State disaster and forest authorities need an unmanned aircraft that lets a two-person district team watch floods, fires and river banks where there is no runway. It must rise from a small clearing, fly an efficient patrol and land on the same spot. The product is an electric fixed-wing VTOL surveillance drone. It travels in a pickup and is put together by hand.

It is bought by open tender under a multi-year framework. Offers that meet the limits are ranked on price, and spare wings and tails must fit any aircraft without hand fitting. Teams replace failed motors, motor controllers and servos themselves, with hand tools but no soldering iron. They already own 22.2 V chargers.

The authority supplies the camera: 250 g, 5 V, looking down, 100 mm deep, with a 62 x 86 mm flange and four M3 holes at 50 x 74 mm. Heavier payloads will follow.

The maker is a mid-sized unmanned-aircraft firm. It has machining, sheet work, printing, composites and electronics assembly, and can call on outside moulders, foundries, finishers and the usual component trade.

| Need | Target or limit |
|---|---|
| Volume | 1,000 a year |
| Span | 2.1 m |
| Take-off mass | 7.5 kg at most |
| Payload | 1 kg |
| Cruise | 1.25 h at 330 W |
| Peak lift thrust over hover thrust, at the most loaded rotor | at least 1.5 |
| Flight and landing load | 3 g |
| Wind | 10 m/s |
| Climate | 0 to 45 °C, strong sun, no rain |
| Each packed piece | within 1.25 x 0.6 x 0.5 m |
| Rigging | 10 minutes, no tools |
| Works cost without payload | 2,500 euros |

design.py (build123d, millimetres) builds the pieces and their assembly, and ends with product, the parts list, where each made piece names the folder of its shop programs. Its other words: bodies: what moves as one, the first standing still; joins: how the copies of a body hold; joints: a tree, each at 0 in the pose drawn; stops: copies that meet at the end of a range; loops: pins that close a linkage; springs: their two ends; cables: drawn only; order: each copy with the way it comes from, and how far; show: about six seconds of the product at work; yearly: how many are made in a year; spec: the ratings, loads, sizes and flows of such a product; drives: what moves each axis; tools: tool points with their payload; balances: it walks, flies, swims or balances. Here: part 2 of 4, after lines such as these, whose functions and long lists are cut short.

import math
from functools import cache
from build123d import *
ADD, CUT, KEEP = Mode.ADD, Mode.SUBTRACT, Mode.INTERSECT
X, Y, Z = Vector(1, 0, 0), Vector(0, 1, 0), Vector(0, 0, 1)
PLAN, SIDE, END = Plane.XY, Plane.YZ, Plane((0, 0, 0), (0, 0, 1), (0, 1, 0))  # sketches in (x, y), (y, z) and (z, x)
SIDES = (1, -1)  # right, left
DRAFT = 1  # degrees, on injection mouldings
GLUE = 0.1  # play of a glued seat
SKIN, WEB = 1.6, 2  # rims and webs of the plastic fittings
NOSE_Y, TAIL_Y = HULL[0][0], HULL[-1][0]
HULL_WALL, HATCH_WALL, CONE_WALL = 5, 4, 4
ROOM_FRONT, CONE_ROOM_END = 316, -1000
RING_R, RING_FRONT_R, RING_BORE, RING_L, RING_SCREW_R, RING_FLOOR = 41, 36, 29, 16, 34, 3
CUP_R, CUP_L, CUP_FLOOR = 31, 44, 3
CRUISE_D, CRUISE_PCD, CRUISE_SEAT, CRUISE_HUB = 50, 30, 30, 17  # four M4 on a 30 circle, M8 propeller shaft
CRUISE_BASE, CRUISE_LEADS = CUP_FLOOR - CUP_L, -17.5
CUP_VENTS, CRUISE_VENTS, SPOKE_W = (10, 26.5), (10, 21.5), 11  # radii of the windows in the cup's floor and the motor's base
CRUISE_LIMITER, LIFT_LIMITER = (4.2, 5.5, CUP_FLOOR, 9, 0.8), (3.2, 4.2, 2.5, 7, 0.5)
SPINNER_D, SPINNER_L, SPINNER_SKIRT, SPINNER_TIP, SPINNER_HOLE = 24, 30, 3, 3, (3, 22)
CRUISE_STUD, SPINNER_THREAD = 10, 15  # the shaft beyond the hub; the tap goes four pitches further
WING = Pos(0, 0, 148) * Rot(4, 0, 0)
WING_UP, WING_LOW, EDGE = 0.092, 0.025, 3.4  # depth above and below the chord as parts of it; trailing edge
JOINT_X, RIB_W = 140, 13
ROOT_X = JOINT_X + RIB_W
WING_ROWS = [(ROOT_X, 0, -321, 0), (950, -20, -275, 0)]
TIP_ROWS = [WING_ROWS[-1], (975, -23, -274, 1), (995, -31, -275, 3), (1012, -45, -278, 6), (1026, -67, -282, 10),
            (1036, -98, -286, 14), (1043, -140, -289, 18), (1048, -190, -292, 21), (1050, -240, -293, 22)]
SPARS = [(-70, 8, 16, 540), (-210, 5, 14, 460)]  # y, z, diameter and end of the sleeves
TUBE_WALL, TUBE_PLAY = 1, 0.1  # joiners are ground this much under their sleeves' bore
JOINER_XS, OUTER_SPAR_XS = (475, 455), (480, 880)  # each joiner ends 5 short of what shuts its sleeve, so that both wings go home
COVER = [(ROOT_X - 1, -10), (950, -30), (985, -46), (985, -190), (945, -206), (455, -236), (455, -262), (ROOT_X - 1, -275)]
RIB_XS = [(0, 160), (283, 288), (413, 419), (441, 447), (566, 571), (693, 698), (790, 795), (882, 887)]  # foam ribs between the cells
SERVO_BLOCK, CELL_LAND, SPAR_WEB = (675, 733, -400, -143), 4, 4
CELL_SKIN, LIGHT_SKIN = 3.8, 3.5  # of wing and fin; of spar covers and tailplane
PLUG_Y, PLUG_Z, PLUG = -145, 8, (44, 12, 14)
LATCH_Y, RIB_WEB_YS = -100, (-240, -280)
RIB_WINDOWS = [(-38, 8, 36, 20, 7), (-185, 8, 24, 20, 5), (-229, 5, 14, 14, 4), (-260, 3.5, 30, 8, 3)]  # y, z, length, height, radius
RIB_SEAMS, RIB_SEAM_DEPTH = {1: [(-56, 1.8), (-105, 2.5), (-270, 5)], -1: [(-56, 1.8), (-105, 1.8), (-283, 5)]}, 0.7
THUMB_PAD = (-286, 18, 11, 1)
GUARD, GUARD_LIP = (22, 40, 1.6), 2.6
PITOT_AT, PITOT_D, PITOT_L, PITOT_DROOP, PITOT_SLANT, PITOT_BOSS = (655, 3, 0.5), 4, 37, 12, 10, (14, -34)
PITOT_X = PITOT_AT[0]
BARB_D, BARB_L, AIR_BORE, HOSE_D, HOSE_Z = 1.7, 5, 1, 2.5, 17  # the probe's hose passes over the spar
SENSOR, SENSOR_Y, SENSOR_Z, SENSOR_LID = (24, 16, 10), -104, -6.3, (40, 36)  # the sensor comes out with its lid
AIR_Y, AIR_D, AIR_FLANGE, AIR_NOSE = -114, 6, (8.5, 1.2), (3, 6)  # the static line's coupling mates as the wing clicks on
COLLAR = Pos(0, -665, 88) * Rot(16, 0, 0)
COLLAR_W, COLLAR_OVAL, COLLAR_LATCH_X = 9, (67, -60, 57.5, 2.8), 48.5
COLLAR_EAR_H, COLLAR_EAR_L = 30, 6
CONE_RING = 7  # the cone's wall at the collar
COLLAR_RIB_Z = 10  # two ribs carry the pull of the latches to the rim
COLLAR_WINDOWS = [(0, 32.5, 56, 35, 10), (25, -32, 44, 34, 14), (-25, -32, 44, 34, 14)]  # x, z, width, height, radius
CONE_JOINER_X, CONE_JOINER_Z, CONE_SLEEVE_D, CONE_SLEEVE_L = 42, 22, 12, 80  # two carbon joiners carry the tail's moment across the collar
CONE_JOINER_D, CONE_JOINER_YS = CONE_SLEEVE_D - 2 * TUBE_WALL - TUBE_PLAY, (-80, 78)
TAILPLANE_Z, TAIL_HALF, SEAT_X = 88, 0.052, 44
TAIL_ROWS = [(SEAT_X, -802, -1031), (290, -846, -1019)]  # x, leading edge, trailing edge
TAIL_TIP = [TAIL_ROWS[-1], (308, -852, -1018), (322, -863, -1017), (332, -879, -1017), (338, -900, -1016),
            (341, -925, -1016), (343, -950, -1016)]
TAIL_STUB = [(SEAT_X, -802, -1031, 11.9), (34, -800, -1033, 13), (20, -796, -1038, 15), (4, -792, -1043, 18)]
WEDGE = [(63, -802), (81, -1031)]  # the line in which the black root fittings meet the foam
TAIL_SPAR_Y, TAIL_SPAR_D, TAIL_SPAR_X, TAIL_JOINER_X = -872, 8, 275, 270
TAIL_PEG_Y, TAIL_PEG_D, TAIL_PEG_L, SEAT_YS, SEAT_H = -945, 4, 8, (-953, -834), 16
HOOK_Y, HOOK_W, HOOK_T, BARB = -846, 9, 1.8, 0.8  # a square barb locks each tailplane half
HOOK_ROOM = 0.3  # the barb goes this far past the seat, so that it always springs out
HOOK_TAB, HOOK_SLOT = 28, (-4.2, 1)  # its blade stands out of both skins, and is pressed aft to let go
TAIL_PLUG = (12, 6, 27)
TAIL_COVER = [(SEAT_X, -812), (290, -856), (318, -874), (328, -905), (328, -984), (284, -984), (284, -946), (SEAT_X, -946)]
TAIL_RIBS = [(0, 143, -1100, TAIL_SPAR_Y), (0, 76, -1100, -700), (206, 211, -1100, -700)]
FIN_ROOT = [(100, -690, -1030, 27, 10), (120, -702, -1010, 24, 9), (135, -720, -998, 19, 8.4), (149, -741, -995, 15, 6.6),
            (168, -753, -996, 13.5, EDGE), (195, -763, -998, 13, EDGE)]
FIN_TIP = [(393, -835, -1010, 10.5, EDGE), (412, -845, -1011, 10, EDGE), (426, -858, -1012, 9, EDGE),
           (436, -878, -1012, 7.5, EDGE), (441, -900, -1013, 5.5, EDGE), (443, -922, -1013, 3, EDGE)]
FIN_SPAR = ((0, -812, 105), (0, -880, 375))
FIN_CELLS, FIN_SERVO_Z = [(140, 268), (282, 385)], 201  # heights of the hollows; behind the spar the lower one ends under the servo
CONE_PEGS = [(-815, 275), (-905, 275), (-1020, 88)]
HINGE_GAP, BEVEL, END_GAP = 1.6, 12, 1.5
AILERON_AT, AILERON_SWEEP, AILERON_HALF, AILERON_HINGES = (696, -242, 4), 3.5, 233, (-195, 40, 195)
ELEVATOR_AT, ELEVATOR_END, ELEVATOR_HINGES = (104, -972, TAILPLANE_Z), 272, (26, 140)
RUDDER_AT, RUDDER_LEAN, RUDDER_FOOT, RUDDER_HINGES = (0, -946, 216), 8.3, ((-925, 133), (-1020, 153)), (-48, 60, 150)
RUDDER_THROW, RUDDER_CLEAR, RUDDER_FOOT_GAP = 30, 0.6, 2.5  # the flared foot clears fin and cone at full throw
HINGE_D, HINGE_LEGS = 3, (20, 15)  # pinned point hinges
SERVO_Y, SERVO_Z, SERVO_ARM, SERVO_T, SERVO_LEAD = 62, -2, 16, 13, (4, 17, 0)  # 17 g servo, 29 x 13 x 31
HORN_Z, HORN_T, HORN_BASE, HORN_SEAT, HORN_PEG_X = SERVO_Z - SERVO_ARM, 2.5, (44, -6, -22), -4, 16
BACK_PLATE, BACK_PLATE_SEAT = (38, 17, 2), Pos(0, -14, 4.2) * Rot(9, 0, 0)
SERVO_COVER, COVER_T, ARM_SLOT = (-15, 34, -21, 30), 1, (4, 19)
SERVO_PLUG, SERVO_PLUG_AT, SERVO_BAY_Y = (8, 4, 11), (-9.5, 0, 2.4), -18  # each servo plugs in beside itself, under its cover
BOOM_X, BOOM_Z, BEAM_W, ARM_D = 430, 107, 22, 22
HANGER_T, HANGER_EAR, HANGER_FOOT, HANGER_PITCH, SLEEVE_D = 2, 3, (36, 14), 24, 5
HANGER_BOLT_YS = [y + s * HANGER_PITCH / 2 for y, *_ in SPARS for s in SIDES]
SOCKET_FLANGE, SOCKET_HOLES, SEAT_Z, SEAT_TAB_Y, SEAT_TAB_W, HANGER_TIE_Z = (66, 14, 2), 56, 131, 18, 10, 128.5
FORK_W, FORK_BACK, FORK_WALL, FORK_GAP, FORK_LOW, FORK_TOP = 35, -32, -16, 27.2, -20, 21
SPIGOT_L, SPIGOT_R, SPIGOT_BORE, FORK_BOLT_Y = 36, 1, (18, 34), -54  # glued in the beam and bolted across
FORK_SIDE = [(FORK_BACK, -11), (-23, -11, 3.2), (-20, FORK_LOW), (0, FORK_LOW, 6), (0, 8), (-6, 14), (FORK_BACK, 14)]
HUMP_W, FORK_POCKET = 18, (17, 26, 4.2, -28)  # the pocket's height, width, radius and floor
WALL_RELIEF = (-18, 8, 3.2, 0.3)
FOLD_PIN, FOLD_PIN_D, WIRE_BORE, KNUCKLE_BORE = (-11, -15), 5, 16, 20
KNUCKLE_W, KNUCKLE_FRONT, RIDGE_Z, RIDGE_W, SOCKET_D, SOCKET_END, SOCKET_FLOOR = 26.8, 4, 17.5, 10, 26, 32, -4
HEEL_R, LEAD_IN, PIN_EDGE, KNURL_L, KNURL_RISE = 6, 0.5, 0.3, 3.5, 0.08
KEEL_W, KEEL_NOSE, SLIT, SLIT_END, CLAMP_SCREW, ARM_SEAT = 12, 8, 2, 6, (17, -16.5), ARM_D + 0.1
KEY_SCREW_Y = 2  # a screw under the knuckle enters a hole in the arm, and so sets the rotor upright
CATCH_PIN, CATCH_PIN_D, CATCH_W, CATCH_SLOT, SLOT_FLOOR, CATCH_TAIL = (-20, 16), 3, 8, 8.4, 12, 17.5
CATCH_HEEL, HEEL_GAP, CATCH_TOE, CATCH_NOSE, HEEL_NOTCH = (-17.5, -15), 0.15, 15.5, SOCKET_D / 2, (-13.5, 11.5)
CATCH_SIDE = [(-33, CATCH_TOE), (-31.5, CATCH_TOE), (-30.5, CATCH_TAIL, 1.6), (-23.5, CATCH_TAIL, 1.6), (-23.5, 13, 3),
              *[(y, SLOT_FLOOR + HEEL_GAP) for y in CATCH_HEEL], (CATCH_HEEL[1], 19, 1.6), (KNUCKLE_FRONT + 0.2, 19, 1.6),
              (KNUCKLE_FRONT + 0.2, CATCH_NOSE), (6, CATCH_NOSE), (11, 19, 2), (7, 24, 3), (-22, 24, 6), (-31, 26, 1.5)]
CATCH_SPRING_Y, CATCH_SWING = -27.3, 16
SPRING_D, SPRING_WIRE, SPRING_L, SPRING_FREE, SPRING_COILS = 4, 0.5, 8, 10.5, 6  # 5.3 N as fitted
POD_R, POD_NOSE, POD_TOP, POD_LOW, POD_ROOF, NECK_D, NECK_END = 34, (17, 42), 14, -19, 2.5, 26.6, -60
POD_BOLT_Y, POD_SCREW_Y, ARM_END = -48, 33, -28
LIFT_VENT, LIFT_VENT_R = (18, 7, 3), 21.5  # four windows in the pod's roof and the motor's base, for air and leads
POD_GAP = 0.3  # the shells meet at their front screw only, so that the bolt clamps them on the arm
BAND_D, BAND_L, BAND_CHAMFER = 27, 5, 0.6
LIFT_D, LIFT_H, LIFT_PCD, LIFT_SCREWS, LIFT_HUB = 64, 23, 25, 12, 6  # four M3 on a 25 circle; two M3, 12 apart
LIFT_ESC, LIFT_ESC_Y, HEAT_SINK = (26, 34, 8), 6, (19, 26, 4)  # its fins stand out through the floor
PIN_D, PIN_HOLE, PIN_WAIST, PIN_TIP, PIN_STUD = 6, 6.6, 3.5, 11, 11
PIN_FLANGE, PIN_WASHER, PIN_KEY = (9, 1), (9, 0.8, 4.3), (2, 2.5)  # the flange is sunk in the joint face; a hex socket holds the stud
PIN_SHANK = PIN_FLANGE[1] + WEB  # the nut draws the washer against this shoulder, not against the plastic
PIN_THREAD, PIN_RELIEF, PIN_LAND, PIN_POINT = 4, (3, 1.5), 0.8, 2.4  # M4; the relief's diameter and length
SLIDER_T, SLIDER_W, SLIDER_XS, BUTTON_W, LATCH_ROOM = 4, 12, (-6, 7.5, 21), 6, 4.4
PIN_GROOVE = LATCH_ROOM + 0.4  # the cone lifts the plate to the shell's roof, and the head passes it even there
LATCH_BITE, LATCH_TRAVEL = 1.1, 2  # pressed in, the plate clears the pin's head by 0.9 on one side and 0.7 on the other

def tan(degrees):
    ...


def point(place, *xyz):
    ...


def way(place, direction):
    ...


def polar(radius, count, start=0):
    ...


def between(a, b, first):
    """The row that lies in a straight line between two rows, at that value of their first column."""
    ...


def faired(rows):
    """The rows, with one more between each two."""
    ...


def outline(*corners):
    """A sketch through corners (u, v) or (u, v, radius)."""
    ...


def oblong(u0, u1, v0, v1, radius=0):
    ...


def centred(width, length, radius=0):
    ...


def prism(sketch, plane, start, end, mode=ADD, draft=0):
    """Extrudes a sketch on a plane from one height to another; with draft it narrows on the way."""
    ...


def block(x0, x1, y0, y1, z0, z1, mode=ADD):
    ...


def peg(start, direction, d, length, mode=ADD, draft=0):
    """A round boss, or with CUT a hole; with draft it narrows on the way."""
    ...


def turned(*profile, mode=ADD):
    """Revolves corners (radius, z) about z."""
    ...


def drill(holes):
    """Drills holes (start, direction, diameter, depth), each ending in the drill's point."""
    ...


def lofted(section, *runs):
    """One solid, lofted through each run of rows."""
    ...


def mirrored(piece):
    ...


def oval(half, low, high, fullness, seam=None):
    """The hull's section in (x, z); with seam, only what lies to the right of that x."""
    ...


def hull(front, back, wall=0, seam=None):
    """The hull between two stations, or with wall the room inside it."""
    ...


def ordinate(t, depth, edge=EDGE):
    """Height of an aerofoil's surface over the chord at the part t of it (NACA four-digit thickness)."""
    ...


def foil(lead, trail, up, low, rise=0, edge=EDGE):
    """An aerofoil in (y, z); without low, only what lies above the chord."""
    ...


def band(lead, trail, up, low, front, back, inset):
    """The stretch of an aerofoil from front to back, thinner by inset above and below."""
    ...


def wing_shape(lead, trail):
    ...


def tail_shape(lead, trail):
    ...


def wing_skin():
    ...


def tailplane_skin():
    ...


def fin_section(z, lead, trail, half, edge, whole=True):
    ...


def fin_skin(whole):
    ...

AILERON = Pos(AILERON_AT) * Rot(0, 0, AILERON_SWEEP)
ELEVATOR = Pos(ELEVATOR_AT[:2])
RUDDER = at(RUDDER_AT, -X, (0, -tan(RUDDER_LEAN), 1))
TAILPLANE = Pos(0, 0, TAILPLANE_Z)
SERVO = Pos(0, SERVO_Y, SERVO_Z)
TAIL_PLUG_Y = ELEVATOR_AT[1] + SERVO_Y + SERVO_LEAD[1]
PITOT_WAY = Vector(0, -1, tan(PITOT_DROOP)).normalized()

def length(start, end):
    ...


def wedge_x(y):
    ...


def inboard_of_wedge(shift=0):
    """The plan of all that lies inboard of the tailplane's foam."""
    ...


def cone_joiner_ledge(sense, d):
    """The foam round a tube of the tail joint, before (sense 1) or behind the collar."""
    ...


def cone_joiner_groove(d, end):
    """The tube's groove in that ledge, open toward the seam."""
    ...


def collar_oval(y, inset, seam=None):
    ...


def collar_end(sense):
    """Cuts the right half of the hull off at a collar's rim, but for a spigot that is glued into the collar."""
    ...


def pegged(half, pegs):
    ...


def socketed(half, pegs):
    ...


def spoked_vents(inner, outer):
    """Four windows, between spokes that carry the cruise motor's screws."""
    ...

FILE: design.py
def make_motor_cup():
    with BuildPart() as cup:
        peg((0, 0, 0), -Z, 2 * RING_R, WEB)
        peg((0, 0, -WEB), -Z, 2 * CUP_R, CUP_L - WEB, draft=DRAFT)
        for x, y in polar(RING_SCREW_R, 3):
            peg((x, y, -WEB), -Z, 6.6, 8, draft=DRAFT)
            peg((x, y, 0), -Z, 1.8, 8, CUT, 0.5)
        peg((0, 0, 0), -Z, 2 * RING_BORE, CUP_L - CUP_FLOOR, CUT, DRAFT)
        fillet(cup.edges().filter_by_position(Axis.Z, CRUISE_BASE - 0.1, CRUISE_BASE + 0.1), 1)
        for d, places in ((10, [(0, 0)]), (CRUISE_LIMITER[1] + GLUE, polar(CRUISE_PCD / 2, 4, 45))):
            for x, y in places:
                peg((x, y, -CUP_L), Z, d, CUP_FLOOR, CUT)
        prism(spoked_vents(*CUP_VENTS), PLAN, -CUP_L, CRUISE_BASE, CUT)
    return cup.part


def nose_ring_room(inset):
    """The hollow behind the nose ring, less the walls of its three screw wells."""
    with BuildPart() as room:
        turned((0, -1), (RING_R - inset, -1), (RING_R - inset, 0), (RING_FRONT_R - inset + 0.6, RING_L - inset), (0, RING_L - inset))
        for k in range(3):
            well = outline((RING_SCREW_R - 2.6 - inset, -2.6 - inset, 2 + inset), (60, -2.6 - inset), (60, 2.6 + inset),
                           (RING_SCREW_R - 2.6 - inset, 2.6 + inset, 2 + inset))
            prism(Rot(0, 0, 120 * k) * well, PLAN, RING_L, -2, CUT, DRAFT)
    return room.part


def make_nose_ring():
    with BuildPart() as ring:
        turned((RING_BORE, 0), (RING_R, 0), (RING_R, 1), (RING_FRONT_R, RING_L, 1.5), (RING_BORE, RING_L))
        add(nose_ring_room(SKIN), mode=CUT)
        for k, (x, y) in enumerate(polar(RING_SCREW_R, 3)):
            well = outline((RING_SCREW_R - 2.6, -2.6, 2), (60, -2.6), (60, 2.6), (RING_SCREW_R - 2.6, 2.6, 2))
            prism(Rot(0, 0, 120 * k) * well, PLAN, RING_L, RING_FLOOR, CUT, DRAFT)
            peg((x, y, 0), Z, 2.4, RING_FLOOR, CUT)
    return ring.part


def make_spinner():
    with BuildPart() as spinner:
        with BuildSketch(Plane.XZ):
            with BuildLine():
                tip, shoulder = (SPINNER_TIP / 2, SPINNER_L), (SPINNER_D / 2, SPINNER_SKIRT)
                Polyline(tip, (0, SPINNER_L), (0, 0), (SPINNER_D / 2, 0), shoulder)
                TangentArc(shoulder, tip, tangent=(0, 1))
            make_face()
        revolve(axis=Axis.Z)
        peg((0, 0, 0), Z, 8, SPINNER_THREAD, CUT)
        drill([((0, 0, 0), Z, 6.8, SPINNER_THREAD + 2)])
        peg((-SPINNER_D, 0, SPINNER_HOLE[1]), X, SPINNER_HOLE[0], 2 * SPINNER_D, CUT)  # for a tommy bar
    return spinner.part


# ======== Control surfaces and their fittings

@cache
def servo_pocket():
    """Room for a servo, its arm, its plug and its cover, in the surface's frame."""
    top, seat = SERVO_T / 2, -SERVO_T / 2
    with BuildPart() as pocket:
        block(-4, 29 + GLUE, -7.5 - GLUE, 21.5 + GLUE, -30, top)
        block(8.8, 11.2, -13.2, 27.2, -30, top)
        block(SERVO_PLUG_AT[0] - SERVO_PLUG[1] / 2 - GLUE, 4, SERVO_BAY_Y, 21.5 + GLUE, -30, top)
        x0, x1, y0, y1 = SERVO_COVER
        prism(oblong(x0 - 0.2, x1 + 0.2, y0 - 0.2, y1 + 0.2, 3), PLAN, -30, seat)
    return SERVO * pocket.part


def surface_nose(span):
    """All that a control surface may fill behind its hinge line: its nose is bevelled both ways."""
    back = -HINGE_GAP - 30 * tan(BEVEL)
    with BuildPart() as room:
        prism(outline((-HINGE_GAP, 0), (back, 30), (-120, 30), (-120, -30), (back, -30)), SIDE, *span)
    return room.part


def horn_seats():
    """The recesses for the horn and for the back plate and its pegs."""
    width, front, back = HORN_BASE
    with BuildPart() as seats:
        block(-width / 2 - 0.2, width / 2 + 0.2, back - 0.2, front + 0.2, -20, HORN_SEAT)
        prism(centred(BACK_PLATE[0] + 0.4, BACK_PLATE[1] + 0.4, 2), Plane(BACK_PLATE_SEAT), 0, 15)
        for s in SIDES:
            peg((s * HORN_PEG_X, (front + back) / 2, -10), Z, 2.8, 20)
    return seats.part


def hinge_holes(frame, hinges, sense):
    """Holes for the hinges' legs: sense 1 in the fixed part, -1 in the surface."""
    return [(point(frame, x, 0, 0), way(frame, sense * Y), HINGE_D, HINGE_LEGS[sense < 0] + 0.5) for x in hinges]


def drilled(moulding, holes):
    with BuildPart() as piece:
        add(moulding)
        drill(holes)
    return piece.part


def make_horn():
    width, front, back = HORN_BASE
    middle = (front + back) / 2
    with BuildPart() as horn:
        for s in SIDES:
            prism(oblong(back, front, HORN_SEAT - 2.2, HORN_SEAT), SIDE, 0, s * width / 2, draft=0.6)
            prism(oblong(middle - 1.45, middle + 1.45, -10, 0), SIDE, s * width / 2, s * (HORN_PEG_X - 1.5), CUT, DRAFT)
        with BuildSketch(SIDE):
            add(outline((front, HORN_SEAT - 1), (back + 1, HORN_SEAT - 1), (back + 1, HORN_SEAT - 3), (-2, HORN_Z - 2.4),
                        (2.4, HORN_Z + 2), (front, HORN_SEAT - 3)))
            with Locations((0, HORN_Z)):
                Circle(3.4)
                Circle(1.05, mode=CUT)
        extrude(amount=HORN_T / 2, both=True)
    return horn.part


def make_back_plate():
    with BuildPart() as plate:
        prism(centred(*BACK_PLATE[:2], 2), Plane(BACK_PLATE_SEAT), 0, BACK_PLATE[2])
        for s in SIDES:
            top = BACK_PLATE_SEAT.position.Z + 1
            peg((s * HORN_PEG_X, sum(HORN_BASE[1:]) / 2, top), -Z, 2.7, top - HORN_SEAT + 2.2, draft=0.6)
    return plate.part


def make_servo_cover():
    with BuildPart() as cover:
        with BuildSketch():
            add(oblong(*SERVO_COVER, 3))
            SlotOverall(ARM_SLOT[1] + ARM_SLOT[0], ARM_SLOT[0], rotation=90, mode=CUT)
        extrude(amount=COVER_T / 2, both=True)
    return cover.part


# ======== Wing

HANGER_XS = [BOOM_X + s * (BEAM_W + HANGER_T) / 2 for s in SIDES]


def spar_groove(y, d, z, start, end):
    """A groove from below that ends in the round of a tube."""
    prism(outline((y - d / 2, -15), (y + d / 2, -15), (y + d / 2, z), (y - d / 2, z)), SIDE, start, end, CUT)
    peg((start, y, z), X, d, end - start, CUT)


def wing_cells(below):
    """The cells between the ribs and spar webs: under the upper skin, or with below over the skin of the cover."""
    def section(x, lead, trail, rise):
        *_, up, low = wing_shape(lead, trail)
        return SIDE.offset(x) * Pos(0, rise) * band(lead, trail, up, low if below else 40, lead - 11, trail + 36, LIGHT_SKIN if below else CELL_SKIN)

    with BuildSketch() as plan:
        offset(outline(*COVER), -CELL_LAND, kind=Kind.INTERSECTION)
        for (y, _, d, _), end in zip(SPARS, (RIB_XS[-1][1], SPARS[1][3] + CELL_LAND)):
            add(oblong(0, end, y - d / 2 - SPAR_WEB, y + d / 2 + SPAR_WEB), mode=CUT)
        for x0, x1 in RIB_XS:
            add(oblong(x0, x1, -400, 50), mode=CUT)
        add(oblong(*SERVO_BLOCK), mode=CUT)
        if below:
            add(Pos(PITOT_X, SENSOR_Y) * centred(SENSOR_LID[0] + 8, SENSOR_LID[1] + 10), mode=CUT)
            for x0, x1 in ((RIB_XS[2][0], RIB_XS[3][1]), (COVER[4][0], 1100)):  # over the boom, and where the tip rises
                add(oblong(x0, x1, -400, 50), mode=CUT)
        else:
            add(oblong(PITOT_X - PITOT_BOSS[0] / 2, PITOT_X + PITOT_BOSS[0] / 2, PITOT_BOSS[1], 0), mode=CUT)
    with BuildPart() as columns:
        prism(plan.sketch, PLAN, -10 if below else -1, 40)
    with BuildPart() as cells:
        add(lofted(section, WING_ROWS) if below else lofted(section, WING_ROWS, TIP_ROWS[:3]))
        add(columns.part, mode=KEEP)
    return cells.part


@cache
def wing_moulding():
    main_y, main_z, main_d, main_end = SPARS[0]
    lead = point(AILERON * SERVO, *SERVO_LEAD)
    with BuildPart() as wing:
        add(wing_skin())
        prism(oblong(-AILERON_HALF - END_GAP, AILERON_HALF + END_GAP, -120, HINGE_GAP), Plane(AILERON), -30, 30, CUT)
        prism(outline(*COVER), PLAN, -20, 0, CUT)
        add(wing_cells(False), mode=CUT)
        for y, z, d, end in SPARS:
            spar_groove(y, d + GLUE, z, ROOT_X - 1, end + GLUE)
            for x in HANGER_XS:  # ears of the boom hangers
                spar_groove(y, d + 2 * HANGER_EAR + 0.6, z, x - HANGER_T / 2 - GLUE, x + HANGER_T / 2 + GLUE)
        spar_groove(main_y, main_d - 2 * TUBE_WALL, main_z, main_end, OUTER_SPAR_XS[1] + 2)
        # Ways: for the cables to the boom and on to servo and sensor, for the static hose, and for the probe's hose over the spar
        block(ROOT_X - 1, RIB_XS[2][1] + 2, PLUG_Y - PLUG[0] / 2 - 2, AIR_Y + 3, -5, 17, CUT)
        for y, half in ((PLUG_Y, 6), (AIR_Y, 3)):
            block(BOOM_X, RIB_XS[4][1] + 2, y - half, y + half, -5, 12, CUT)
        block(SERVO_BLOCK[0] - 2, lead.X - 6, lead.Y - 6, lead.Y + 4, -5, 8, CUT)
        block(PITOT_X - 3, PITOT_X + 3, main_y - 16, main_y + 16, -5, HOSE_Z + 2, CUT)
        add(AILERON * servo_pocket(), mode=CUT)
    return wing.part


WING_HOLES = [*hinge_holes(AILERON, AILERON_HINGES, 1), (Vector(PITOT_AT) + PITOT_WAY * 13, PITOT_WAY, PITOT_D + GLUE, 28)]


@cache
def make_right_wing():
    return drilled(wing_moulding(), WING_HOLES)


def make_left_wing():
    return mirrored(make_right_wing())


@cache
def make_right_spar_cover():
    rear_y, rear_z, rear_d, rear_end = SPARS[1]
    with BuildPart() as cover:
        add(wing_skin())
        prism(offset(outline(*COVER), -GLUE, kind=Kind.INTERSECTION, mode=Mode.PRIVATE), PLAN, -20, 0, KEEP)
        peg((ROOT_X - 1, rear_y, rear_z), X, rear_d + GLUE, rear_end + GLUE - ROOT_X + 1, CUT)
        for x in HANGER_XS:
            block(x - HANGER_T / 2 - GLUE, x + HANGER_T / 2 + GLUE, HANGER_BOLT_YS[-1] - 10, HANGER_BOLT_YS[0] + 7, -20, 5, CUT)
        prism(Pos(BOOM_X, PLUG_Y - 1) * centred(BEAM_W + HANGER_T, SOCKET_FLANGE[0] + 4), PLAN, -20, 5, CUT)  # clear of the socket's seat
        add(AILERON * servo_pocket(), mode=CUT)
        add(wing_cells(True), mode=CUT)
        prism(Pos(PITOT_X, SENSOR_Y) * centred(SENSOR[0] + 4, SENSOR[1] + 12, 2), PLAN, -20, 5, CUT)
        prism(Pos(PITOT_X, SENSOR_Y) * centred(SENSOR_LID[0] + 0.6, SENSOR_LID[1] + 0.6, 3), PLAN, -20, SENSOR_Z, CUT)
    return cover.part


def make_left_spar_cover():
    return mirrored(make_right_spar_cover())


def make_sensor_lid():
    with BuildPart() as lid:
        prism(centred(*SENSOR_LID, 3), PLAN, 0, COVER_T)
    return lid.part


@cache
def aileron_moulding():
    with BuildPart() as aileron:
        add(wing_skin())
        add(AILERON * surface_nose((-AILERON_HALF, AILERON_HALF)), mode=KEEP)
        add(AILERON * horn_seats(), mode=CUT)
    return aileron.part


AILERON_HOLES = hinge_holes(AILERON, AILERON_HINGES, -1)


@cache
def make_right_aileron():
    return drilled(aileron_moulding(), AILERON_HOLES)


def make_left_aileron():
    return mirrored(make_right_aileron())


def rib_room(sense, wall):
    """The hollow of a root rib that opens toward sense along x, from the web to past the rim."""
    shape = wing_shape(*WING_ROWS[0][1:3])
    rows = [(JOINT_X + sense * wall * WEB / SKIN, 0.3), (JOINT_X + sense * (RIB_W + 1), 0)]
    return lofted(lambda x, less: SIDE.offset(x) * band(*shape, -2.2 * wall - less, shape[1] + 5 * wall + less, wall + less), rows)


def on_rib(y, sense):
    """A plane in the joint, on the upper skin of a root rib and leaning as that does; its normal points into the rib, sense along x."""
    lead, trail, up, _ = wing_shape(*WING_ROWS[0][1:3])
    top, ahead = (ordinate((v - lead) / (trail - lead), up) for v in (y, y + 1))
    return Plane((JOINT_X, y, top), Vector(0, 1, ahead - top) * sense, sense * X)


def root_rib(sense):
    """A tray in the wing's section, its web in the joint, with sleeves for the spar tubes and windows for plug and air coupling."""
    lead, trail, up, low = wing_shape(*WING_ROWS[0][1:3])
    floor, depth = JOINT_X + sense * WEB, RIB_W - WEB
    with BuildPart() as room:
        add(rib_room(sense, SKIN))
        for y in RIB_WEB_YS:
            prism(oblong(y - 0.7, y + 0.7, -20, 40), SIDE, JOINT_X, floor + sense * (depth - 1), CUT, 0.6)
    with BuildPart() as rib:
        loft([SIDE.offset(JOINT_X) * foil(lead - 0.3, trail + 0.3, up - 0.2, low - 0.2, edge=EDGE - 0.5),
              SIDE.offset(JOINT_X + sense * RIB_W) * foil(lead, trail, up, low)])
        add(room.part, mode=CUT)
        for y, z, d, _ in SPARS:
            peg((floor, y, z), sense * X, d + 2 * SKIN + 0.6, depth, draft=DRAFT)
            peg((floor, y, z), sense * X, d + 2 * GLUE, depth, CUT, -0.6)
            peg((JOINT_X, y, z), sense * X, d - 2 * TUBE_WALL + 0.3, WEB, CUT)
        for y, wide in RIB_SEAMS[sense]:
            prism(oblong(-wide / 2, wide / 2, -RIB_SEAM_DEPTH, 3), on_rib(y, sense), 0, RIB_W, CUT, -0.6)
        peg((JOINT_X, AIR_Y, PLUG_Z), sense * X, AIR_D + GLUE, WEB, CUT)
        for y, z, width, high, radius in ((PLUG_Y, PLUG_Z, PLUG[0] + 0.2, PLUG[1] + 0.2, 1), *RIB_WINDOWS):
            prism(Pos(y, z) * centred(width, high, radius), SIDE, JOINT_X, floor, CUT)
    return rib.part


def pin_seat(centre, inward):
    """A pad behind a web, with the recess for a latch pin's flange and the hole for its shank."""
    centre = Vector(centre)
    peg(centre + inward * WEB, inward, PIN_FLANGE[0] + 5, PIN_SHANK - WEB, draft=DRAFT)
    peg(centre, inward, PIN_FLANGE[0] + 0.3, PIN_FLANGE[1], CUT)
    peg(centre, inward, PIN_D + GLUE, PIN_SHANK, CUT)


@cache
def make_right_wing_rib():
    with BuildPart() as rib:
        add(root_rib(1))
        y, long, wide, high = THUMB_PAD
        pad = outline((-long / 2, RIB_W), (long / 2, RIB_W), (long / 3, RIB_W - wide, 5), (-long / 3, RIB_W - wide, 5))
        prism(pad, Plane(on_rib(y, 1).location * Rot(90, 0, 0)), SKIN / 2, -high)
        pin_seat((JOINT_X, LATCH_Y, PLUG_Z), X)
    return rib.part


def make_left_wing_rib():
    return mirrored(make_right_wing_rib())


def rib_notch():
    """The way out for the latch's button."""
    with BuildPart() as notch:
        prism(Pos(LATCH_Y, -9) * centred(BUTTON_W + 1, 12), SIDE, JOINT_X - RIB_W, JOINT_X - WEB, draft=DRAFT)
    return notch.part

@cache
def make_right_body_rib():
    with BuildPart() as rib:
        add(root_rib(-1))
        peg((JOINT_X, LATCH_Y, PLUG_Z), -X, PIN_HOLE, WEB, CUT)
        add(rib_notch(), mode=CUT)
    return rib.part


def make_left_body_rib():
    return mirrored(make_right_body_rib())


def guard_frame(side):
    """On the wing's upper surface at the trailing edge, over the boom."""
    _, lead, trail, _ = between(*WING_ROWS, BOOM_X)
    rise = ordinate(1 - GUARD[1] / (lead - trail), WING_UP * (lead - trail)) - EDGE / 2
    return WING * Pos(side * BOOM_X, trail, EDGE / 2 + GLUE) * Rot(math.degrees(math.atan2(rise, GUARD[1])), 0, 0)


def make_edge_guard():
    width, long, thick = GUARD
    with BuildPart() as guard:
        prism(outline((-width / 2, -GUARD_LIP), (width / 2, -GUARD_LIP), (width / 2, long, 10), (-width / 2, long, 10)), PLAN, 0, thick)
        prism(oblong(-width / 2, width / 2, -GUARD_LIP, 1.2 - GUARD_LIP), PLAN, 0, -3, draft=DRAFT)
    return guard.part


# ======== Quick latch

def make_latch_pin():
    head, stud, relief, flange = WEB + PIN_GROOVE, PIN_THREAD / 2, PIN_RELIEF[0] / 2, PIN_FLANGE[0] / 2
    run_out = -PIN_SHANK - PIN_RELIEF[1]
    with BuildPart() as pin:
        turned((0, -PIN_STUD), (stud - LEAD_IN, -PIN_STUD), (stud, LEAD_IN - PIN_STUD), (stud, run_out), (relief, run_out), (relief, -PIN_SHANK),
               (PIN_D / 2, -PIN_SHANK), (PIN_D / 2, -PIN_FLANGE[1]), (flange, -PIN_FLANGE[1]), (flange, 0), (PIN_D / 2, 0), (PIN_D / 2, WEB),
               (PIN_WAIST / 2, WEB), (PIN_WAIST / 2, head), (PIN_D / 2, head), (PIN_D / 2, head + PIN_LAND), (PIN_POINT / 2, PIN_TIP), (0, PIN_TIP))
        drill([((0, 0, -PIN_STUD), Z, PIN_KEY[0], PIN_KEY[1] + 0.5)])
        prism(outline(*polar(PIN_KEY[0] / math.sqrt(3), 6)), PLAN, -PIN_STUD, PIN_KEY[1] - PIN_STUD, CUT)
    return pin.part


def make_latch_plate():
    back, shoulder, button = SLIDER_XS
    with BuildPart() as plate:
        with BuildSketch():
            add(oblong(back, shoulder, -SLIDER_W / 2, SLIDER_W / 2, 0.5))
            add(oblong(0, button, -BUTTON_W / 2, BUTTON_W / 2, 1.5))
            with Locations((LATCH_BITE - PIN_D / 2, 0)):  # this end of the slot lies in the pin's groove
                SlotOverall(PIN_HOLE + 1, PIN_HOLE, align=(Align.MIN, Align.CENTER), mode=CUT)
        extrude(amount=SLIDER_T)
    return plate.part


def latch_plan(grow):
    """The room of plate and spring, grown by a wall."""
    back, shoulder, _ = SLIDER_XS
    wide, narrow = SLIDER_W / 2 + 0.35 + grow, SPRING_D / 2 + 0.2 + grow
    stop, seat, front = back - LATCH_TRAVEL - 0.05 - grow, back - SPRING_L - 0.05 - grow, shoulder + 0.07 + grow
    return outline((front, -wide), (front, wide), (stop, wide), (stop, narrow), (seat, narrow), (seat, -narrow), (stop, -narrow), (stop, -wide))


def latch_notch():
    with BuildPart() as notch:
        prism(oblong(5, 12, -BUTTON_W / 2 - 0.4, BUTTON_W / 2 + 0.4), PLAN, 0, LATCH_ROOM, draft=DRAFT)
    return notch.part


def make_latch_shell():
    with BuildPart() as shell:
        prism(latch_plan(1.4), PLAN, 0, LATCH_ROOM + 1.4, draft=DRAFT)
        prism(latch_plan(0), PLAN, 0, LATCH_ROOM, CUT, DRAFT)
        add(latch_notch(), mode=CUT)
        peg((0, 0, 0), Z, PIN_HOLE, 10, CUT)
    return shell.part


def make_spring():
    with BuildPart() as spring:
        peg((0, 0, 0), Z, SPRING_D, SPRING_L)
        peg((0, 0, 0), Z, SPRING_D - 2 * SPRING_WIRE, SPRING_L, CUT)
    return spring.part


# ======== Tail

def collar_room(sense, wall):
    return lofted(collar_oval, [(sense * wall * WEB / SKIN, wall + 0.2), (sense * (COLLAR_W + 1), wall)])


def collar(sense, tube_d):
    """A tray in the hull's section, its web in the joint, with sockets for two tubes; it opens toward sense along y."""
    with BuildPart() as room:
        add(collar_room(sense, SKIN))
        for s in SIDES:
            prism(Pos(s * COLLAR_RIB_Z, 0) * centred(SKIN, 200), END, 0, sense * (COLLAR_W - 0.5), CUT, 0.6)
    with BuildPart() as ring:
        loft([collar_oval(0, 0.2), collar_oval(sense * COLLAR_W, 0)])
        add(room.part, mode=CUT)
        prism(centred(PLUG[1] + 0.2, PLUG[0] + 0.2, 1), END, 0, sense * WEB, CUT)
        for x, z, width, high, radius in COLLAR_WINDOWS:
            prism(Pos(z, x) * centred(high, width, radius), END, 0, sense * WEB, CUT)
        for x in (s * CONE_JOINER_X for s in SIDES):
            peg((x, sense * WEB, CONE_JOINER_Z), sense * Y, tube_d + 2 * SKIN + 0.6, COLLAR_W - WEB - 0.5, draft=0.6)
            peg((x, sense * WEB, CONE_JOINER_Z), sense * Y, tube_d + 2 * GLUE, COLLAR_W, CUT, -0.6)
            peg((x, 0, CONE_JOINER_Z), sense * Y, CONE_JOINER_D + (0.4 if sense > 0 else 2 * GLUE), WEB, CUT)
    return ring.part


def collar_notches():
    """The ways out for the latches' buttons."""
    with BuildPart() as notches:
        for s in SIDES:
            prism(Pos(0, s * COLLAR_OVAL[0]) * centred(BUTTON_W + 1, 12), END, COLLAR_W, WEB, draft=DRAFT)
    return notches.part


def make_front_collar():
    with BuildPart() as ring:
        add(collar(1, CONE_SLEEVE_D))
        for s in SIDES:
            peg((s * COLLAR_LATCH_X, 0, 0), Y, PIN_HOLE, WEB, CUT)
        add(collar_notches(), mode=CUT)
    return ring.part


def make_rear_collar():
    end = -COLLAR_W - COLLAR_EAR_L
    with BuildPart() as ears:  # finger grips beside the latch buttons
        loft([collar_oval(-COLLAR_W, 0), collar_oval(end, 0.15)])
        loft([collar_oval(-COLLAR_W, SKIN - 0.1), collar_oval(end, SKIN - 0.25)], mode=CUT)
        prism(centred(COLLAR_EAR_H, 200), END, -COLLAR_W, end, KEEP, DRAFT)
    with BuildPart() as ring:
        add([collar(-1, CONE_JOINER_D), ears.part])
        for s in SIDES:
            pin_seat((s * COLLAR_LATCH_X, 0, 0), -Y)
    return ring.part


def rudder_span(foot_gap, top_gap):
    """The rudder's side view from its foot to its top."""
    (y0, z0), (y1, z1) = RUDDER_FOOT
    top = FIN_TIP[0][0] - top_gap
    return outline((y0, z0 + foot_gap), (y1, z1 + foot_gap), (y1, top), (y0, top))


def fin_cells(grow=0):
    """The hollows of the fin: before its spar, and behind it above and below the servo."""
    def section(z, lead, trail, half, _):
        return Plane((0, 0, z), (0, 1, 0), (0, 0, -1)) * band(lead, trail, half, 30, lead - 14 + grow, lead + 0.62 * (trail - lead) - grow, CELL_SKIN - grow)

    (_, y0, z0), (_, y1, z1) = FIN_SPAR
    lane, foot, rib = TAIL_SPAR_D / 2 + SPAR_WEB - grow, FIN_SERVO_Z + grow, FIN_CELLS[1][0] - grow
    with BuildSketch() as side:
        for low, high in FIN_CELLS:
            add(oblong(-1000, -700, low - grow, high + grow))
        add(outline((y0 + lane, z0), (2 * y1 - y0 + lane, 2 * z1 - z0), (2 * y1 - y0 - lane, 2 * z1 - z0), (y0 - lane, z0)), mode=CUT)
        add(outline(*[between((z0, y0), (z1, y1), z)[::-1] for z in (foot, rib)], (-1100, rib), (-1100, foot)), mode=CUT)
    with BuildPart() as columns:
        prism(side.sketch, SIDE, -1, 30)
    with BuildPart() as cells:
        add(lofted(section, [between(FIN_ROOT[-1], FIN_TIP[0], FIN_CELLS[0][0] - 5), FIN_TIP[0]]))
        add(columns.part, mode=KEEP)
    return cells.part


@cache
def cone_half():
    """The right half of tail cone and fin, up to the top of the rudder."""
    seat_y = sum(SEAT_YS) / 2
    lead, trail, half, _ = tail_shape(*TAIL_ROWS[0][1:])
    with BuildPart() as room:
        add(hull(-620, CONE_ROOM_END, CONE_WALL, -1))
        block(SEAT_X - 11, 80, SEAT_YS[0] - 6, lead + 6, TAILPLANE_Z - 17, TAILPLANE_Z + 17, CUT)
        add(cone_joiner_ledge(-1, CONE_JOINER_D), mode=CUT)
        half_width, low, high, fullness = COLLAR_OVAL  # a ring backs the spigot that is glued into the collar
        ring = oblong(-5, 150, -120, 120) - oval(half_width - CONE_RING, low + CONE_RING, high - CONE_RING, fullness, -3)
        prism(ring, Plane(COLLAR * Location(Plane.XZ)), -5, COLLAR_W + 5, CUT)
    with BuildPart() as gap:
        prism(rudder_span(0, 0), SIDE, -30, 30)
        prism(oblong(-150, 250, -120, HINGE_GAP), Plane(RUDDER), -30, 30, KEEP)
    with BuildPart() as cone:
        add(hull(-630, TAIL_Y, 0, 0))
        add(fin_skin(False))
        add(TAILPLANE * lofted(lambda x, a, b, depth: SIDE.offset(x) * foil(a, b, depth, depth), TAIL_STUB))
        collar_end(-1)
        add(room.part, mode=CUT)
        add(gap.part, mode=CUT)
        add(fin_cells(), mode=CUT)
        add(cone_joiner_groove(CONE_JOINER_D + GLUE, CONE_JOINER_YS[0] - 0.5), mode=CUT)
        # Seat of the tailplane
        prism(Pos(0, TAILPLANE_Z) * foil(lead + 0.6, trail, half + 0.5, half + 0.5, edge=EDGE + 1), SIDE, SEAT_X, 70, CUT)
        prism(Pos(seat_y, TAILPLANE_Z) * centred(SEAT_YS[1] - SEAT_YS[0] + 0.4, SEAT_H + 0.4, 3), SIDE, SEAT_X - WEB, 70, CUT)
        peg((0, TAIL_SPAR_Y, TAILPLANE_Z), X, TAIL_SPAR_D + GLUE, SEAT_X, CUT)
        peg((SEAT_X, TAIL_PEG_Y, TAILPLANE_Z), -X, TAIL_PEG_D + 0.6, 20, CUT)
        prism(Pos(HOOK_Y - 1.5, TAILPLANE_Z) * centred(8, HOOK_TAB + 2), SIDE, SEAT_X, 70, CUT)
        for y, width, high in ((HOOK_Y - 1, 10, HOOK_W + 2), (TAIL_PLUG_Y, TAIL_PLUG[0] + 7, TAIL_PLUG[1] + 3)):
            prism(Pos(y, TAILPLANE_Z) * centred(width, high), SIDE, 20, SEAT_X, CUT)
        # Fin spar, hinges and the way of the rudder servo's lead
        peg(FIN_SPAR[0], Vector(FIN_SPAR[1]) - Vector(FIN_SPAR[0]), TAIL_SPAR_D + GLUE, length(*FIN_SPAR) + 0.5, CUT)
        for start, direction, d, depth in hinge_holes(RUDDER, RUDDER_HINGES, 1):
            peg(start, direction, d, depth, CUT)
        prism(oblong(-125, 0, SERVO_Y + SERVO_LEAD[1] - 3, SERVO_Y + SERVO_LEAD[1] + 3), Plane(RUDDER), -4, 4, CUT)
    return cone.part


def make_right_tail():
    with BuildPart() as tail:
        add(pegged(cone_half(), CONE_PEGS))
        add(lofted(fin_section, faired(FIN_TIP)))  # the tip is too thin to mould in halves
        add(RUDDER * servo_pocket(), mode=CUT)
    return tail.part


def make_left_tail():
    with BuildPart() as tail:
        add(socketed(cone_half(), CONE_PEGS))
        add(RUDDER * servo_pocket(), mode=CUT)
    return tail.part


def rudder_moulding():
    with BuildPart() as rudder:
        add(fin_skin(True))
        prism(rudder_span(RUDDER_FOOT_GAP, END_GAP), SIDE, -30, 30, KEEP)
        add(RUDDER * surface_nose((-150, 250)), mode=KEEP)
        for s in SIDES:  # where the foot flares, the nose is bevelled by the full throw
            prism(oblong(-150, 0, HINGE_GAP - RUDDER_CLEAR, 20), Plane(RUDDER * Rot(s * RUDDER_THROW, 0, 0)), -30, 30, CUT)
        add(RUDDER * horn_seats(), mode=CUT)
    return rudder.part


RUDDER_HOLES = hinge_holes(RUDDER, RUDDER_HINGES, -1)


def make_rudder():
    return drilled(rudder_moulding(), RUDDER_HOLES)


def tailplane_cells(grow=0):
    """The cells before and behind the spar, between the upper skin and that of the cover."""
    def section(x, lead, trail):
        return SIDE.offset(x) * band(*tail_shape(lead, trail), lead - 11 + grow, trail + 32 - grow, LIGHT_SKIN - grow)

    lane = TAIL_SPAR_D / 2 + SPAR_WEB
    with BuildSketch() as plan:
        offset(outline(*TAIL_COVER), grow - CELL_LAND, kind=Kind.INTERSECTION)
        for x0, x1, y0, y1 in (*TAIL_RIBS, (0, 400, TAIL_SPAR_Y - lane, TAIL_SPAR_Y + lane), (TAIL_SPAR_X - 30, 400, TAIL_SPAR_Y, -700)):
            add(oblong(x0 + grow, x1 - grow, y0 + grow, y1 - grow), mode=CUT)
    with BuildPart() as columns:
        prism(plan.sketch, PLAN, -20, 20)
    with BuildPart() as cells:
        add(lofted(section, TAIL_ROWS, TAIL_TIP[:4]))
        add(columns.part, mode=KEEP)
    return cells.part


def tailplane_ways():
    """Room for the spar, the root's plug and the servo's lead."""
    with BuildPart() as ways:
        peg((SEAT_X, TAIL_SPAR_Y, 0), X, TAIL_SPAR_D + GLUE, TAIL_SPAR_X + GLUE - SEAT_X)
        block(SEAT_X, ELEVATOR_AT[0], TAIL_PLUG_Y - 2.5, TAIL_PLUG_Y + 2.5, -2.5, 2.5)
        block(SEAT_X, SEAT_X + TAIL_PLUG[2] + 2, TAIL_PLUG_Y - 7, TAIL_PLUG_Y + 7, -3.5, 3.5)
    return ways.part


@cache
def tailplane_moulding():
    with BuildPart() as tailplane:
        add(tailplane_skin())
        prism(inboard_of_wedge(), PLAN, -20, 20, CUT)
        block(0, ELEVATOR_END + END_GAP, -1100, ELEVATOR_AT[1] + HINGE_GAP, -20, 20, CUT)
        prism(outline(*TAIL_COVER), PLAN, -20, 0, CUT)
        for room in (tailplane_cells(), tailplane_ways(), ELEVATOR * servo_pocket()):
            add(room, mode=CUT)
    return tailplane.part


TAILPLANE_HOLES, ELEVATOR_HOLES = (hinge_holes(ELEVATOR, ELEVATOR_HINGES, sense) for sense in SIDES)


@cache
def make_right_tailplane():
    return drilled(tailplane_moulding(), TAILPLANE_HOLES)


def make_left_tailplane():
    return mirrored(make_right_tailplane())


@cache
def make_right_tailplane_cover():
    with BuildPart() as cover:
        add(tailplane_skin())
        prism(offset(outline(*TAIL_COVER), -GLUE, kind=Kind.INTERSECTION, mode=Mode.PRIVATE), PLAN, -20, 0, KEEP)
        prism(inboard_of_wedge(GLUE), PLAN, -20, 20, CUT)
        for room in (tailplane_cells(), tailplane_ways(), ELEVATOR * servo_pocket()):
            add(room, mode=CUT)
    return cover.part


def make_left_tailplane_cover():
    return mirrored(make_right_tailplane_cover())


@cache
def elevator_moulding():
    with BuildPart() as elevator:
        add(tailplane_skin())
        add(ELEVATOR * surface_nose((-ELEVATOR_AT[0], ELEVATOR_END - ELEVATOR_AT[0])), mode=KEEP)
        prism(inboard_of_wedge(), PLAN, -20, 20, CUT)
        add(ELEVATOR * horn_seats(), mode=CUT)
    return elevator.part


@cache
def make_right_elevator():
    return drilled(elevator_moulding(), ELEVATOR_HOLES)


def make_left_elevator():
    return mirrored(make_right_elevator())


def wedge_body(start, front, back, wall=0):
    """A stretch of the tailplane's root section from x = start to the foam, or with wall the hollow in it."""
    def section(x, less):
        shape = tail_shape(*between(*TAIL_ROWS, x)[1:])
        ahead = front - less if front else shape[0] - 3 * wall - 0.02
        return SIDE.offset(x) * band(*shape, ahead, max(back, shape[1] + 6 * wall) + less, wall + less - 0.3)

    with BuildPart() as wedge:
        add(lofted(section, [(start - bool(wall), 0), (WEDGE[1][0] + 1, 0.4)]))
        prism(inboard_of_wedge(-wall), PLAN, -20, 20, KEEP)
    return wedge.part


ROOT_FITTING = (SEAT_X, None, ELEVATOR_AT[1] + HINGE_GAP)
ELEVATOR_FITTING = (SEAT_X + END_GAP, ELEVATOR_AT[1] - 2 * HINGE_GAP, TAIL_ROWS[0][2])


def fitting_room(fitting, wall):
    start, front, back = fitting
    return wedge_body(start, front and front - wall, back + wall, wall)


HOOK_ROOT, HOOK_CATCH = wedge_x(HOOK_Y) - 1, SEAT_X - WEB - HOOK_ROOM


def hook_slot():
    """The way through both skins in which the hook's blade bends."""
    with BuildPart() as slot:
        prism(oblong(HOOK_Y + HOOK_SLOT[0], HOOK_Y + HOOK_SLOT[1], -HOOK_TAB, HOOK_TAB), SIDE, SEAT_X - 1, HOOK_ROOT - 1, draft=0.6)
    return slot.part


def make_tailplane_root():
    def hook(x, back, front, high):
        return SIDE.offset(x) * oblong(HOOK_Y - back, HOOK_Y + front, -high / 2, high / 2)

    peg_root = wedge_x(TAIL_PEG_Y) - 0.8
    with BuildPart() as room:
        add(fitting_room(ROOT_FITTING, SKIN))
        prism(oblong(TAIL_PEG_Y - 0.8, TAIL_PEG_Y + 0.8, -20, 20), SIDE, peg_root, SEAT_X + 0.5, CUT, 0.55)  # a web ties the peg to both skins
    with BuildPart() as root:
        add(wedge_body(*ROOT_FITTING))
        add(room.part, mode=CUT)
        add(hook_slot(), mode=CUT)
        # The hook clicks behind the seat plate; its barb is moulded through the window under it
        loft([hook(HOOK_ROOT, HOOK_T + 0.6, -0.45, HOOK_TAB + 0.5), hook(SEAT_X + 0.5, HOOK_T + 0.35, -0.7, HOOK_TAB)])
        loft([hook(HOOK_ROOT, HOOK_T + 0.3, -0.3, HOOK_W + 0.6), hook(HOOK_CATCH, HOOK_T, 0, HOOK_W)])
        loft([hook(HOOK_CATCH, HOOK_T, BARB, HOOK_W), hook(HOOK_CATCH - 1, HOOK_T - 0.02, BARB - 0.02, HOOK_W - 0.1),
              hook(HOOK_CATCH - 4.5, HOOK_T - 0.1, -0.6, HOOK_W - 0.4)], ruled=True)
        block(HOOK_ROOT - 1.5, HOOK_ROOT + 3, HOOK_Y - 0.3, HOOK_Y + 3, -HOOK_W / 2 - 1, HOOK_W / 2 + 1, CUT)
        reach = peg_root - SEAT_X  # the peg has its nominal size in the seat plate
        peg((peg_root, TAIL_PEG_Y, 0), -X, TAIL_PEG_D + 2 * reach * tan(0.55), reach + TAIL_PEG_L, draft=0.55)
        peg((SEAT_X, TAIL_SPAR_Y, 0), X, TAIL_SPAR_D + GLUE, 40, CUT)
        prism(Pos(TAIL_PLUG_Y, 0) * centred(TAIL_PLUG[0] + 0.2, TAIL_PLUG[1] + 0.2, 1), SIDE, SEAT_X, 90, CUT)
    return root.part


def make_elevator_root():
    with BuildPart() as root:
        add(wedge_body(*ELEVATOR_FITTING))
        add(fitting_room(ELEVATOR_FITTING, 1.3), mode=CUT)
    return root.part


def make_tailplane_seat():
    """In (y, z) of the tailplane."""
    with BuildPart() as seat:
        with BuildSketch():
            add(oblong(*SEAT_YS, -SEAT_H / 2, SEAT_H / 2, 3))
            add(oblong(HOOK_Y - HOOK_T - 2, HOOK_Y + 0.02, -HOOK_W / 2 - 0.4, HOOK_W / 2 + 0.4), mode=CUT)
            add(Pos(TAIL_PLUG_Y, 0) * centred(TAIL_PLUG[0] + 0.2, TAIL_PLUG[1] + 0.2, 1), mode=CUT)
            for y, d in ((TAIL_SPAR_Y, TAIL_SPAR_D - 2 * TUBE_WALL + 0.2), (TAIL_PEG_Y, TAIL_PEG_D + 0.2)):
                with Locations((y, 0)):
                    Circle(d / 2, mode=CUT)
        extrude(amount=WEB)
    return seat.part


# ======== Booms

def make_boom_hanger():
    """In (y, z) of the aircraft: a cheek that hangs on both spars and is bolted to the beam."""
    def on_wing(y, z):
        return tuple(point(WING, 0, y, z))[1:]

    half, low, high = HANGER_FOOT[0] / 2, BOOM_Z - HANGER_FOOT[1] / 2, BOOM_Z + HANGER_FOOT[1] / 2
    with BuildPart() as hanger:
        with BuildSketch():
            # A tie between the legs lies in the slot of the spar cover, and carries the socket's seat
            front, rear = (y for y, *_ in SPARS)
            add(outline(on_wing(front, -1), on_wing(rear, -1), (rear, HANGER_TIE_Z), (PLUG_Y + SOCKET_HOLES / 2, HANGER_TIE_Z), on_wing(front, -6)))
            with Locations(*[(PLUG_Y + s * SEAT_TAB_Y, SEAT_Z + HANGER_T / 2) for s in SIDES]):
                Rectangle(SEAT_TAB_W + 2 * GLUE, HANGER_T + 2 * GLUE, mode=CUT)
            for y, z, d, _ in SPARS:
                reach, centre = d / 2 + HANGER_EAR, on_wing(y, z)
                add(outline((y - half, high), (y - half, low, 5), (y + half, low, 5), (y + half, high), on_wing(y + reach, -9),
                            on_wing(y + reach, z), on_wing(y - reach, z), on_wing(y - reach, -9)))
                with Locations(centre):
                    Circle(reach)
                    Circle((d + 0.3) / 2, mode=CUT)
                add(oblong(y - 5, y + 5, low + 4, centre[1] - reach - 3, 4), mode=CUT)
            with Locations(*[(y, BOOM_Z) for y in HANGER_BOLT_YS]):
                Circle(1.8, mode=CUT)
        extrude(amount=HANGER_T)
    return hanger.part


def make_socket_seat():
    with BuildPart() as seat:
        with BuildSketch():
            RectangleRounded(BEAM_W - GLUE, SOCKET_FLANGE[0], 2)
            with Locations(*[(0, s * SEAT_TAB_Y) for s in SIDES]):
                Rectangle(BEAM_W + 2 * (HANGER_T - GLUE), SEAT_TAB_W)
            RectangleRounded(PLUG[1] + 0.2, PLUG[0] + 0.2, 1, mode=CUT)
            with Locations(*[(0, s * SOCKET_HOLES / 2) for s in SIDES]):
                Circle(1.7, mode=CUT)
        extrude(amount=HANGER_T)
    return seat.part


def spigot_section():
    side = BEAM_W - 2 * (TUBE_WALL + GLUE)
    return centred(side, side, SPIGOT_R)


def wall_relief():
    """In (z, x), from cheek to cheek."""
    low, high, radius, _ = WALL_RELIEF
    return oblong(low, high, -FORK_GAP / 2, FORK_GAP / 2, radius)


def make_fold_fork():
    with BuildPart() as fork:
        prism(outline(*FORK_SIDE), SIDE, -FORK_W / 2, FORK_W / 2)
        block(-HUMP_W / 2, HUMP_W / 2, FORK_BACK, FORK_WALL, 0, FORK_TOP)
        block(-FORK_GAP / 2, FORK_GAP / 2, FORK_WALL, 5, -30, 30, CUT)
        prism(centred(*FORK_POCKET[:3]), END, FORK_WALL, FORK_POCKET[3], CUT)
        prism(wall_relief(), END, FORK_WALL, FORK_WALL - WALL_RELIEF[3], CUT)
        block(-CATCH_SLOT / 2, CATCH_SLOT / 2, FORK_BACK, 5, SLOT_FLOOR, 30, CUT)
        prism(spigot_section(), END, FORK_BACK, FORK_BACK - SPIGOT_L)
        chamfer(fork.faces().sort_by(Axis.Y)[0].edges(), LEAD_IN)
        peg((0, 0, 0), -Y, WIRE_BORE, SPIGOT_L - FORK_BACK, CUT)
        peg((0, FORK_BACK - SPIGOT_L, 0), Y, *SPIGOT_BORE, CUT)
        peg((0, CATCH_SPRING_Y, CATCH_TAIL - SPRING_L), Z, SPRING_D + 0.4, 10, CUT)
        for (y, z), d in ((FOLD_PIN, FOLD_PIN_D), (CATCH_PIN, CATCH_PIN_D), ((FORK_BOLT_Y, 0), SLEEVE_D + GLUE)):
            peg((-FORK_W / 2, y, z), X, d, FORK_W, CUT)
    return fork.part


def knuckle_section():
    """The hinge block in (z, x), with the ridge that the catch grips."""
    right = [(FORK_LOW, KNUCKLE_W / 2), (7, KNUCKLE_W / 2), (RIDGE_Z, RIDGE_W / 2)]
    return outline(*right, *[(z, -x) for z, x in right[::-1]])


def socket_section():
    """The tube's socket and its keel in (z, x)."""
    with BuildSketch() as section:
        Circle(SOCKET_D / 2)
        add(oblong(FORK_LOW, 0, -KEEL_W / 2, KEEL_W / 2))
        fillet(section.vertices().filter_by(lambda v: FORK_LOW + 1 < v.X < 0), 3.2)
    return section.sketch


def knuckle_side():
    return outline((FORK_WALL, 30), (FORK_WALL, FORK_LOW, HEEL_R), (SOCKET_END, FORK_LOW, KEEL_NOSE), (SOCKET_END, 30))


def make_fold_knuckle():
    with BuildPart() as knuckle:
        prism(knuckle_section(), END, FORK_WALL, KNUCKLE_FRONT)
        prism(socket_section(), END, KNUCKLE_FRONT, SOCKET_END)
        prism(knuckle_side(), SIDE, -20, 20, KEEP)
        peg((0, SOCKET_FLOOR, 0), Y, ARM_SEAT, 50, CUT)
        chamfer(knuckle.faces().sort_by(Axis.Y)[-1].inner_wires()[0].edges(), LEAD_IN)
        peg((0, FORK_WALL, 0), Y, KNUCKLE_BORE, 50, CUT)
        block(-20, 20, FORK_WALL, HEEL_NOTCH[0], HEEL_NOTCH[1], 30, CUT)
        peg((0, KEY_SCREW_Y, 0), -Z, 3, -FORK_LOW, CUT)
        peg((-20, *FOLD_PIN), X, FOLD_PIN_D + 0.05, 40, CUT)
        prism(oblong(-SLIT / 2, SLIT / 2, SLIT_END, 50, SLIT / 2 - 0.01), PLAN, FORK_LOW - 1, -5, CUT)
        peg((0, *CLAMP_SCREW), X, 3.4, 10, CUT)
        peg((0, *CLAMP_SCREW), -X, 3, 10, CUT)
    return knuckle.part


def make_fold_catch():
    with BuildPart() as catch:
        prism(outline(*CATCH_SIDE), SIDE, -CATCH_W / 2, CATCH_W / 2)
        peg((-CATCH_W / 2, *CATCH_PIN), X, CATCH_PIN_D + 0.05, CATCH_W, CUT)
    return catch.part


def hinge_pin(d, long):
    """A straight knurl at its upper end bites into the last lug of the fork."""
    r, crest, edge = d / 2, (d + KNURL_RISE) / 2, PIN_EDGE
    with BuildPart() as pin:
        turned((0, 0), (r - edge, 0), (r, edge), (r, long - KNURL_L), (crest, long - KNURL_L), (crest, long - edge), (r - edge, long), (0, long))
    return pin.part


def make_fold_pin():
    return hinge_pin(FOLD_PIN_D, FORK_W)


def make_catch_pin():
    return hinge_pin(CATCH_PIN_D, HUMP_W)


def pod_plan(inset):
    with BuildSketch() as plan:
        Circle(POD_R - inset)
        add(oblong(inset - POD_NOSE[0], POD_NOSE[0] - inset, 0, POD_NOSE[1] - inset, 5 - inset))
    return plan.sketch


def lift_vents():
    with BuildSketch() as vents:
        with PolarLocations(LIFT_VENT_R, 4):
            RectangleRounded(LIFT_VENT[1], LIFT_VENT[0], LIFT_VENT[2])
    return vents.sketch


POD_TAPER = {1: 2, -1: 7}  # upper and lower shell


def pod_shell(sense, depth, floor):
    """Half a pod with its neck, open in the plane of the arm's axis."""
    with BuildPart() as neck:
        peg((0, NECK_END - 1, 0), Y, NECK_D, 40)
        prism(oblong(-20, 20, NECK_END, 0), PLAN, 0, sense * 20, KEEP, DRAFT)
    with BuildPart() as shell:
        prism(pod_plan(0), PLAN, 0, sense * depth, draft=POD_TAPER[sense])
        add(neck.part)
        peg((0, POD_BOLT_Y, 0), sense * Z, 9.5, POD_TOP, draft=2)
        prism(pod_plan(SKIN), PLAN, 0, sense * (depth - floor), CUT, POD_TAPER[sense])
        peg((0, NECK_END - 1, 0), Y, ARM_D, ARM_END - NECK_END + 3, CUT)
        peg((0, POD_BOLT_Y, 0), sense * Z, SLEEVE_D + GLUE, POD_TOP, CUT)
        prism(centred(200, 200), PLAN, 0, sense * POD_GAP / 2, CUT)
    return shell.part


def make_pod_top():
    roof = POD_TOP - POD_ROOF
    with BuildPart() as pod:
        add(pod_shell(1, POD_TOP, POD_ROOF))
        peg((0, POD_SCREW_Y, roof), -Z, 6.6, roof, draft=DRAFT)
        peg((0, POD_SCREW_Y, 0), Z, 2.4, roof, CUT, 0.5)
        for d, places in ((8, [(0, 0)]), (LIFT_LIMITER[1] + GLUE, polar(LIFT_PCD / 2, 4, 45))):
            for x, y in places:
                peg((x, y, roof), Z, d, POD_ROOF, CUT)
        prism(lift_vents(), PLAN, roof, POD_TOP, CUT)
    return pod.part


def make_pod_bottom():
    with BuildPart() as pod:
        add(pod_shell(-1, -POD_LOW, WEB))
        peg((0, POD_SCREW_Y, POD_LOW + 1), Z, 10.4, -POD_LOW - 1, draft=DRAFT)
        peg((0, POD_SCREW_Y, POD_LOW), Z, 7, -POD_LOW - WEB, CUT, DRAFT)
        peg((0, POD_SCREW_Y, -WEB), Z, 3.2, WEB, CUT)
        prism(Pos(0, LIFT_ESC_Y) * centred(HEAT_SINK[0] + 0.4, HEAT_SINK[1] + 0.4), PLAN, POD_LOW, POD_LOW + WEB, CUT)
        for x in (-22, -17, 17, 22):  # cooling slots beside the controller
            prism(Pos(x, 0) * centred(2.6, 24, 1.2), PLAN, POD_LOW, POD_LOW + WEB, CUT)
    return pod.part


def make_arm_band():
    inner, outer = (ARM_D + GLUE) / 2, BAND_D / 2
    with BuildPart() as ring:
        turned((inner, 0), (outer, 0), (outer, BAND_L), (inner, BAND_L))
        chamfer(ring.edges().filter_by(GeomType.CIRCLE).group_by(SortBy.RADIUS)[-1], BAND_CHAMFER)
    return ring.part


# ======== Bought parts

def screw(d, long, head, high, key):
    with BuildPart() as part:
        peg((0, 0, 0), -Z, d, long)
        turned((0, 0), (head / 2, 0), (head / 2, high, min(high, head) * (0.1 if high >= d else 0.7)), (0, high))
        prism(outline(*polar(key / math.sqrt(3), 6)), PLAN, high, high * 0.45, CUT)
    return part.part


def cap_screw(d, long):
    return screw(d, long, *{2: (3.8, 2, 1.5), 3: (5.5, 3, 2.5), 4: (7, 4, 3)}[d])


def button_screw(long):
    return screw(3, long, 5.7, 1.65, 2)

def tapping_screw(d, long):
    head, high = {2.2: (4.2, 1.8), 2.9: (5.5, 2.4)}[d]
    with BuildPart() as part:
        turned((0, -long), (0.2, -long), (d / 2, 0.8 * d - long), (d / 2, 0), (head / 2, 0), (head / 2, high, high / 2), (0, high))
        for width, slot in ((0.5, d), (d, 0.5)):
            prism(centred(width, slot), PLAN, high, high / 2, CUT)
    return part.part


def nut(d, flats, high):
    with BuildPart() as part:
        prism(outline(*polar(flats / math.sqrt(3), 6)), PLAN, 0, high)
        peg((0, 0, 0), Z, d, high, CUT)
    return part.part
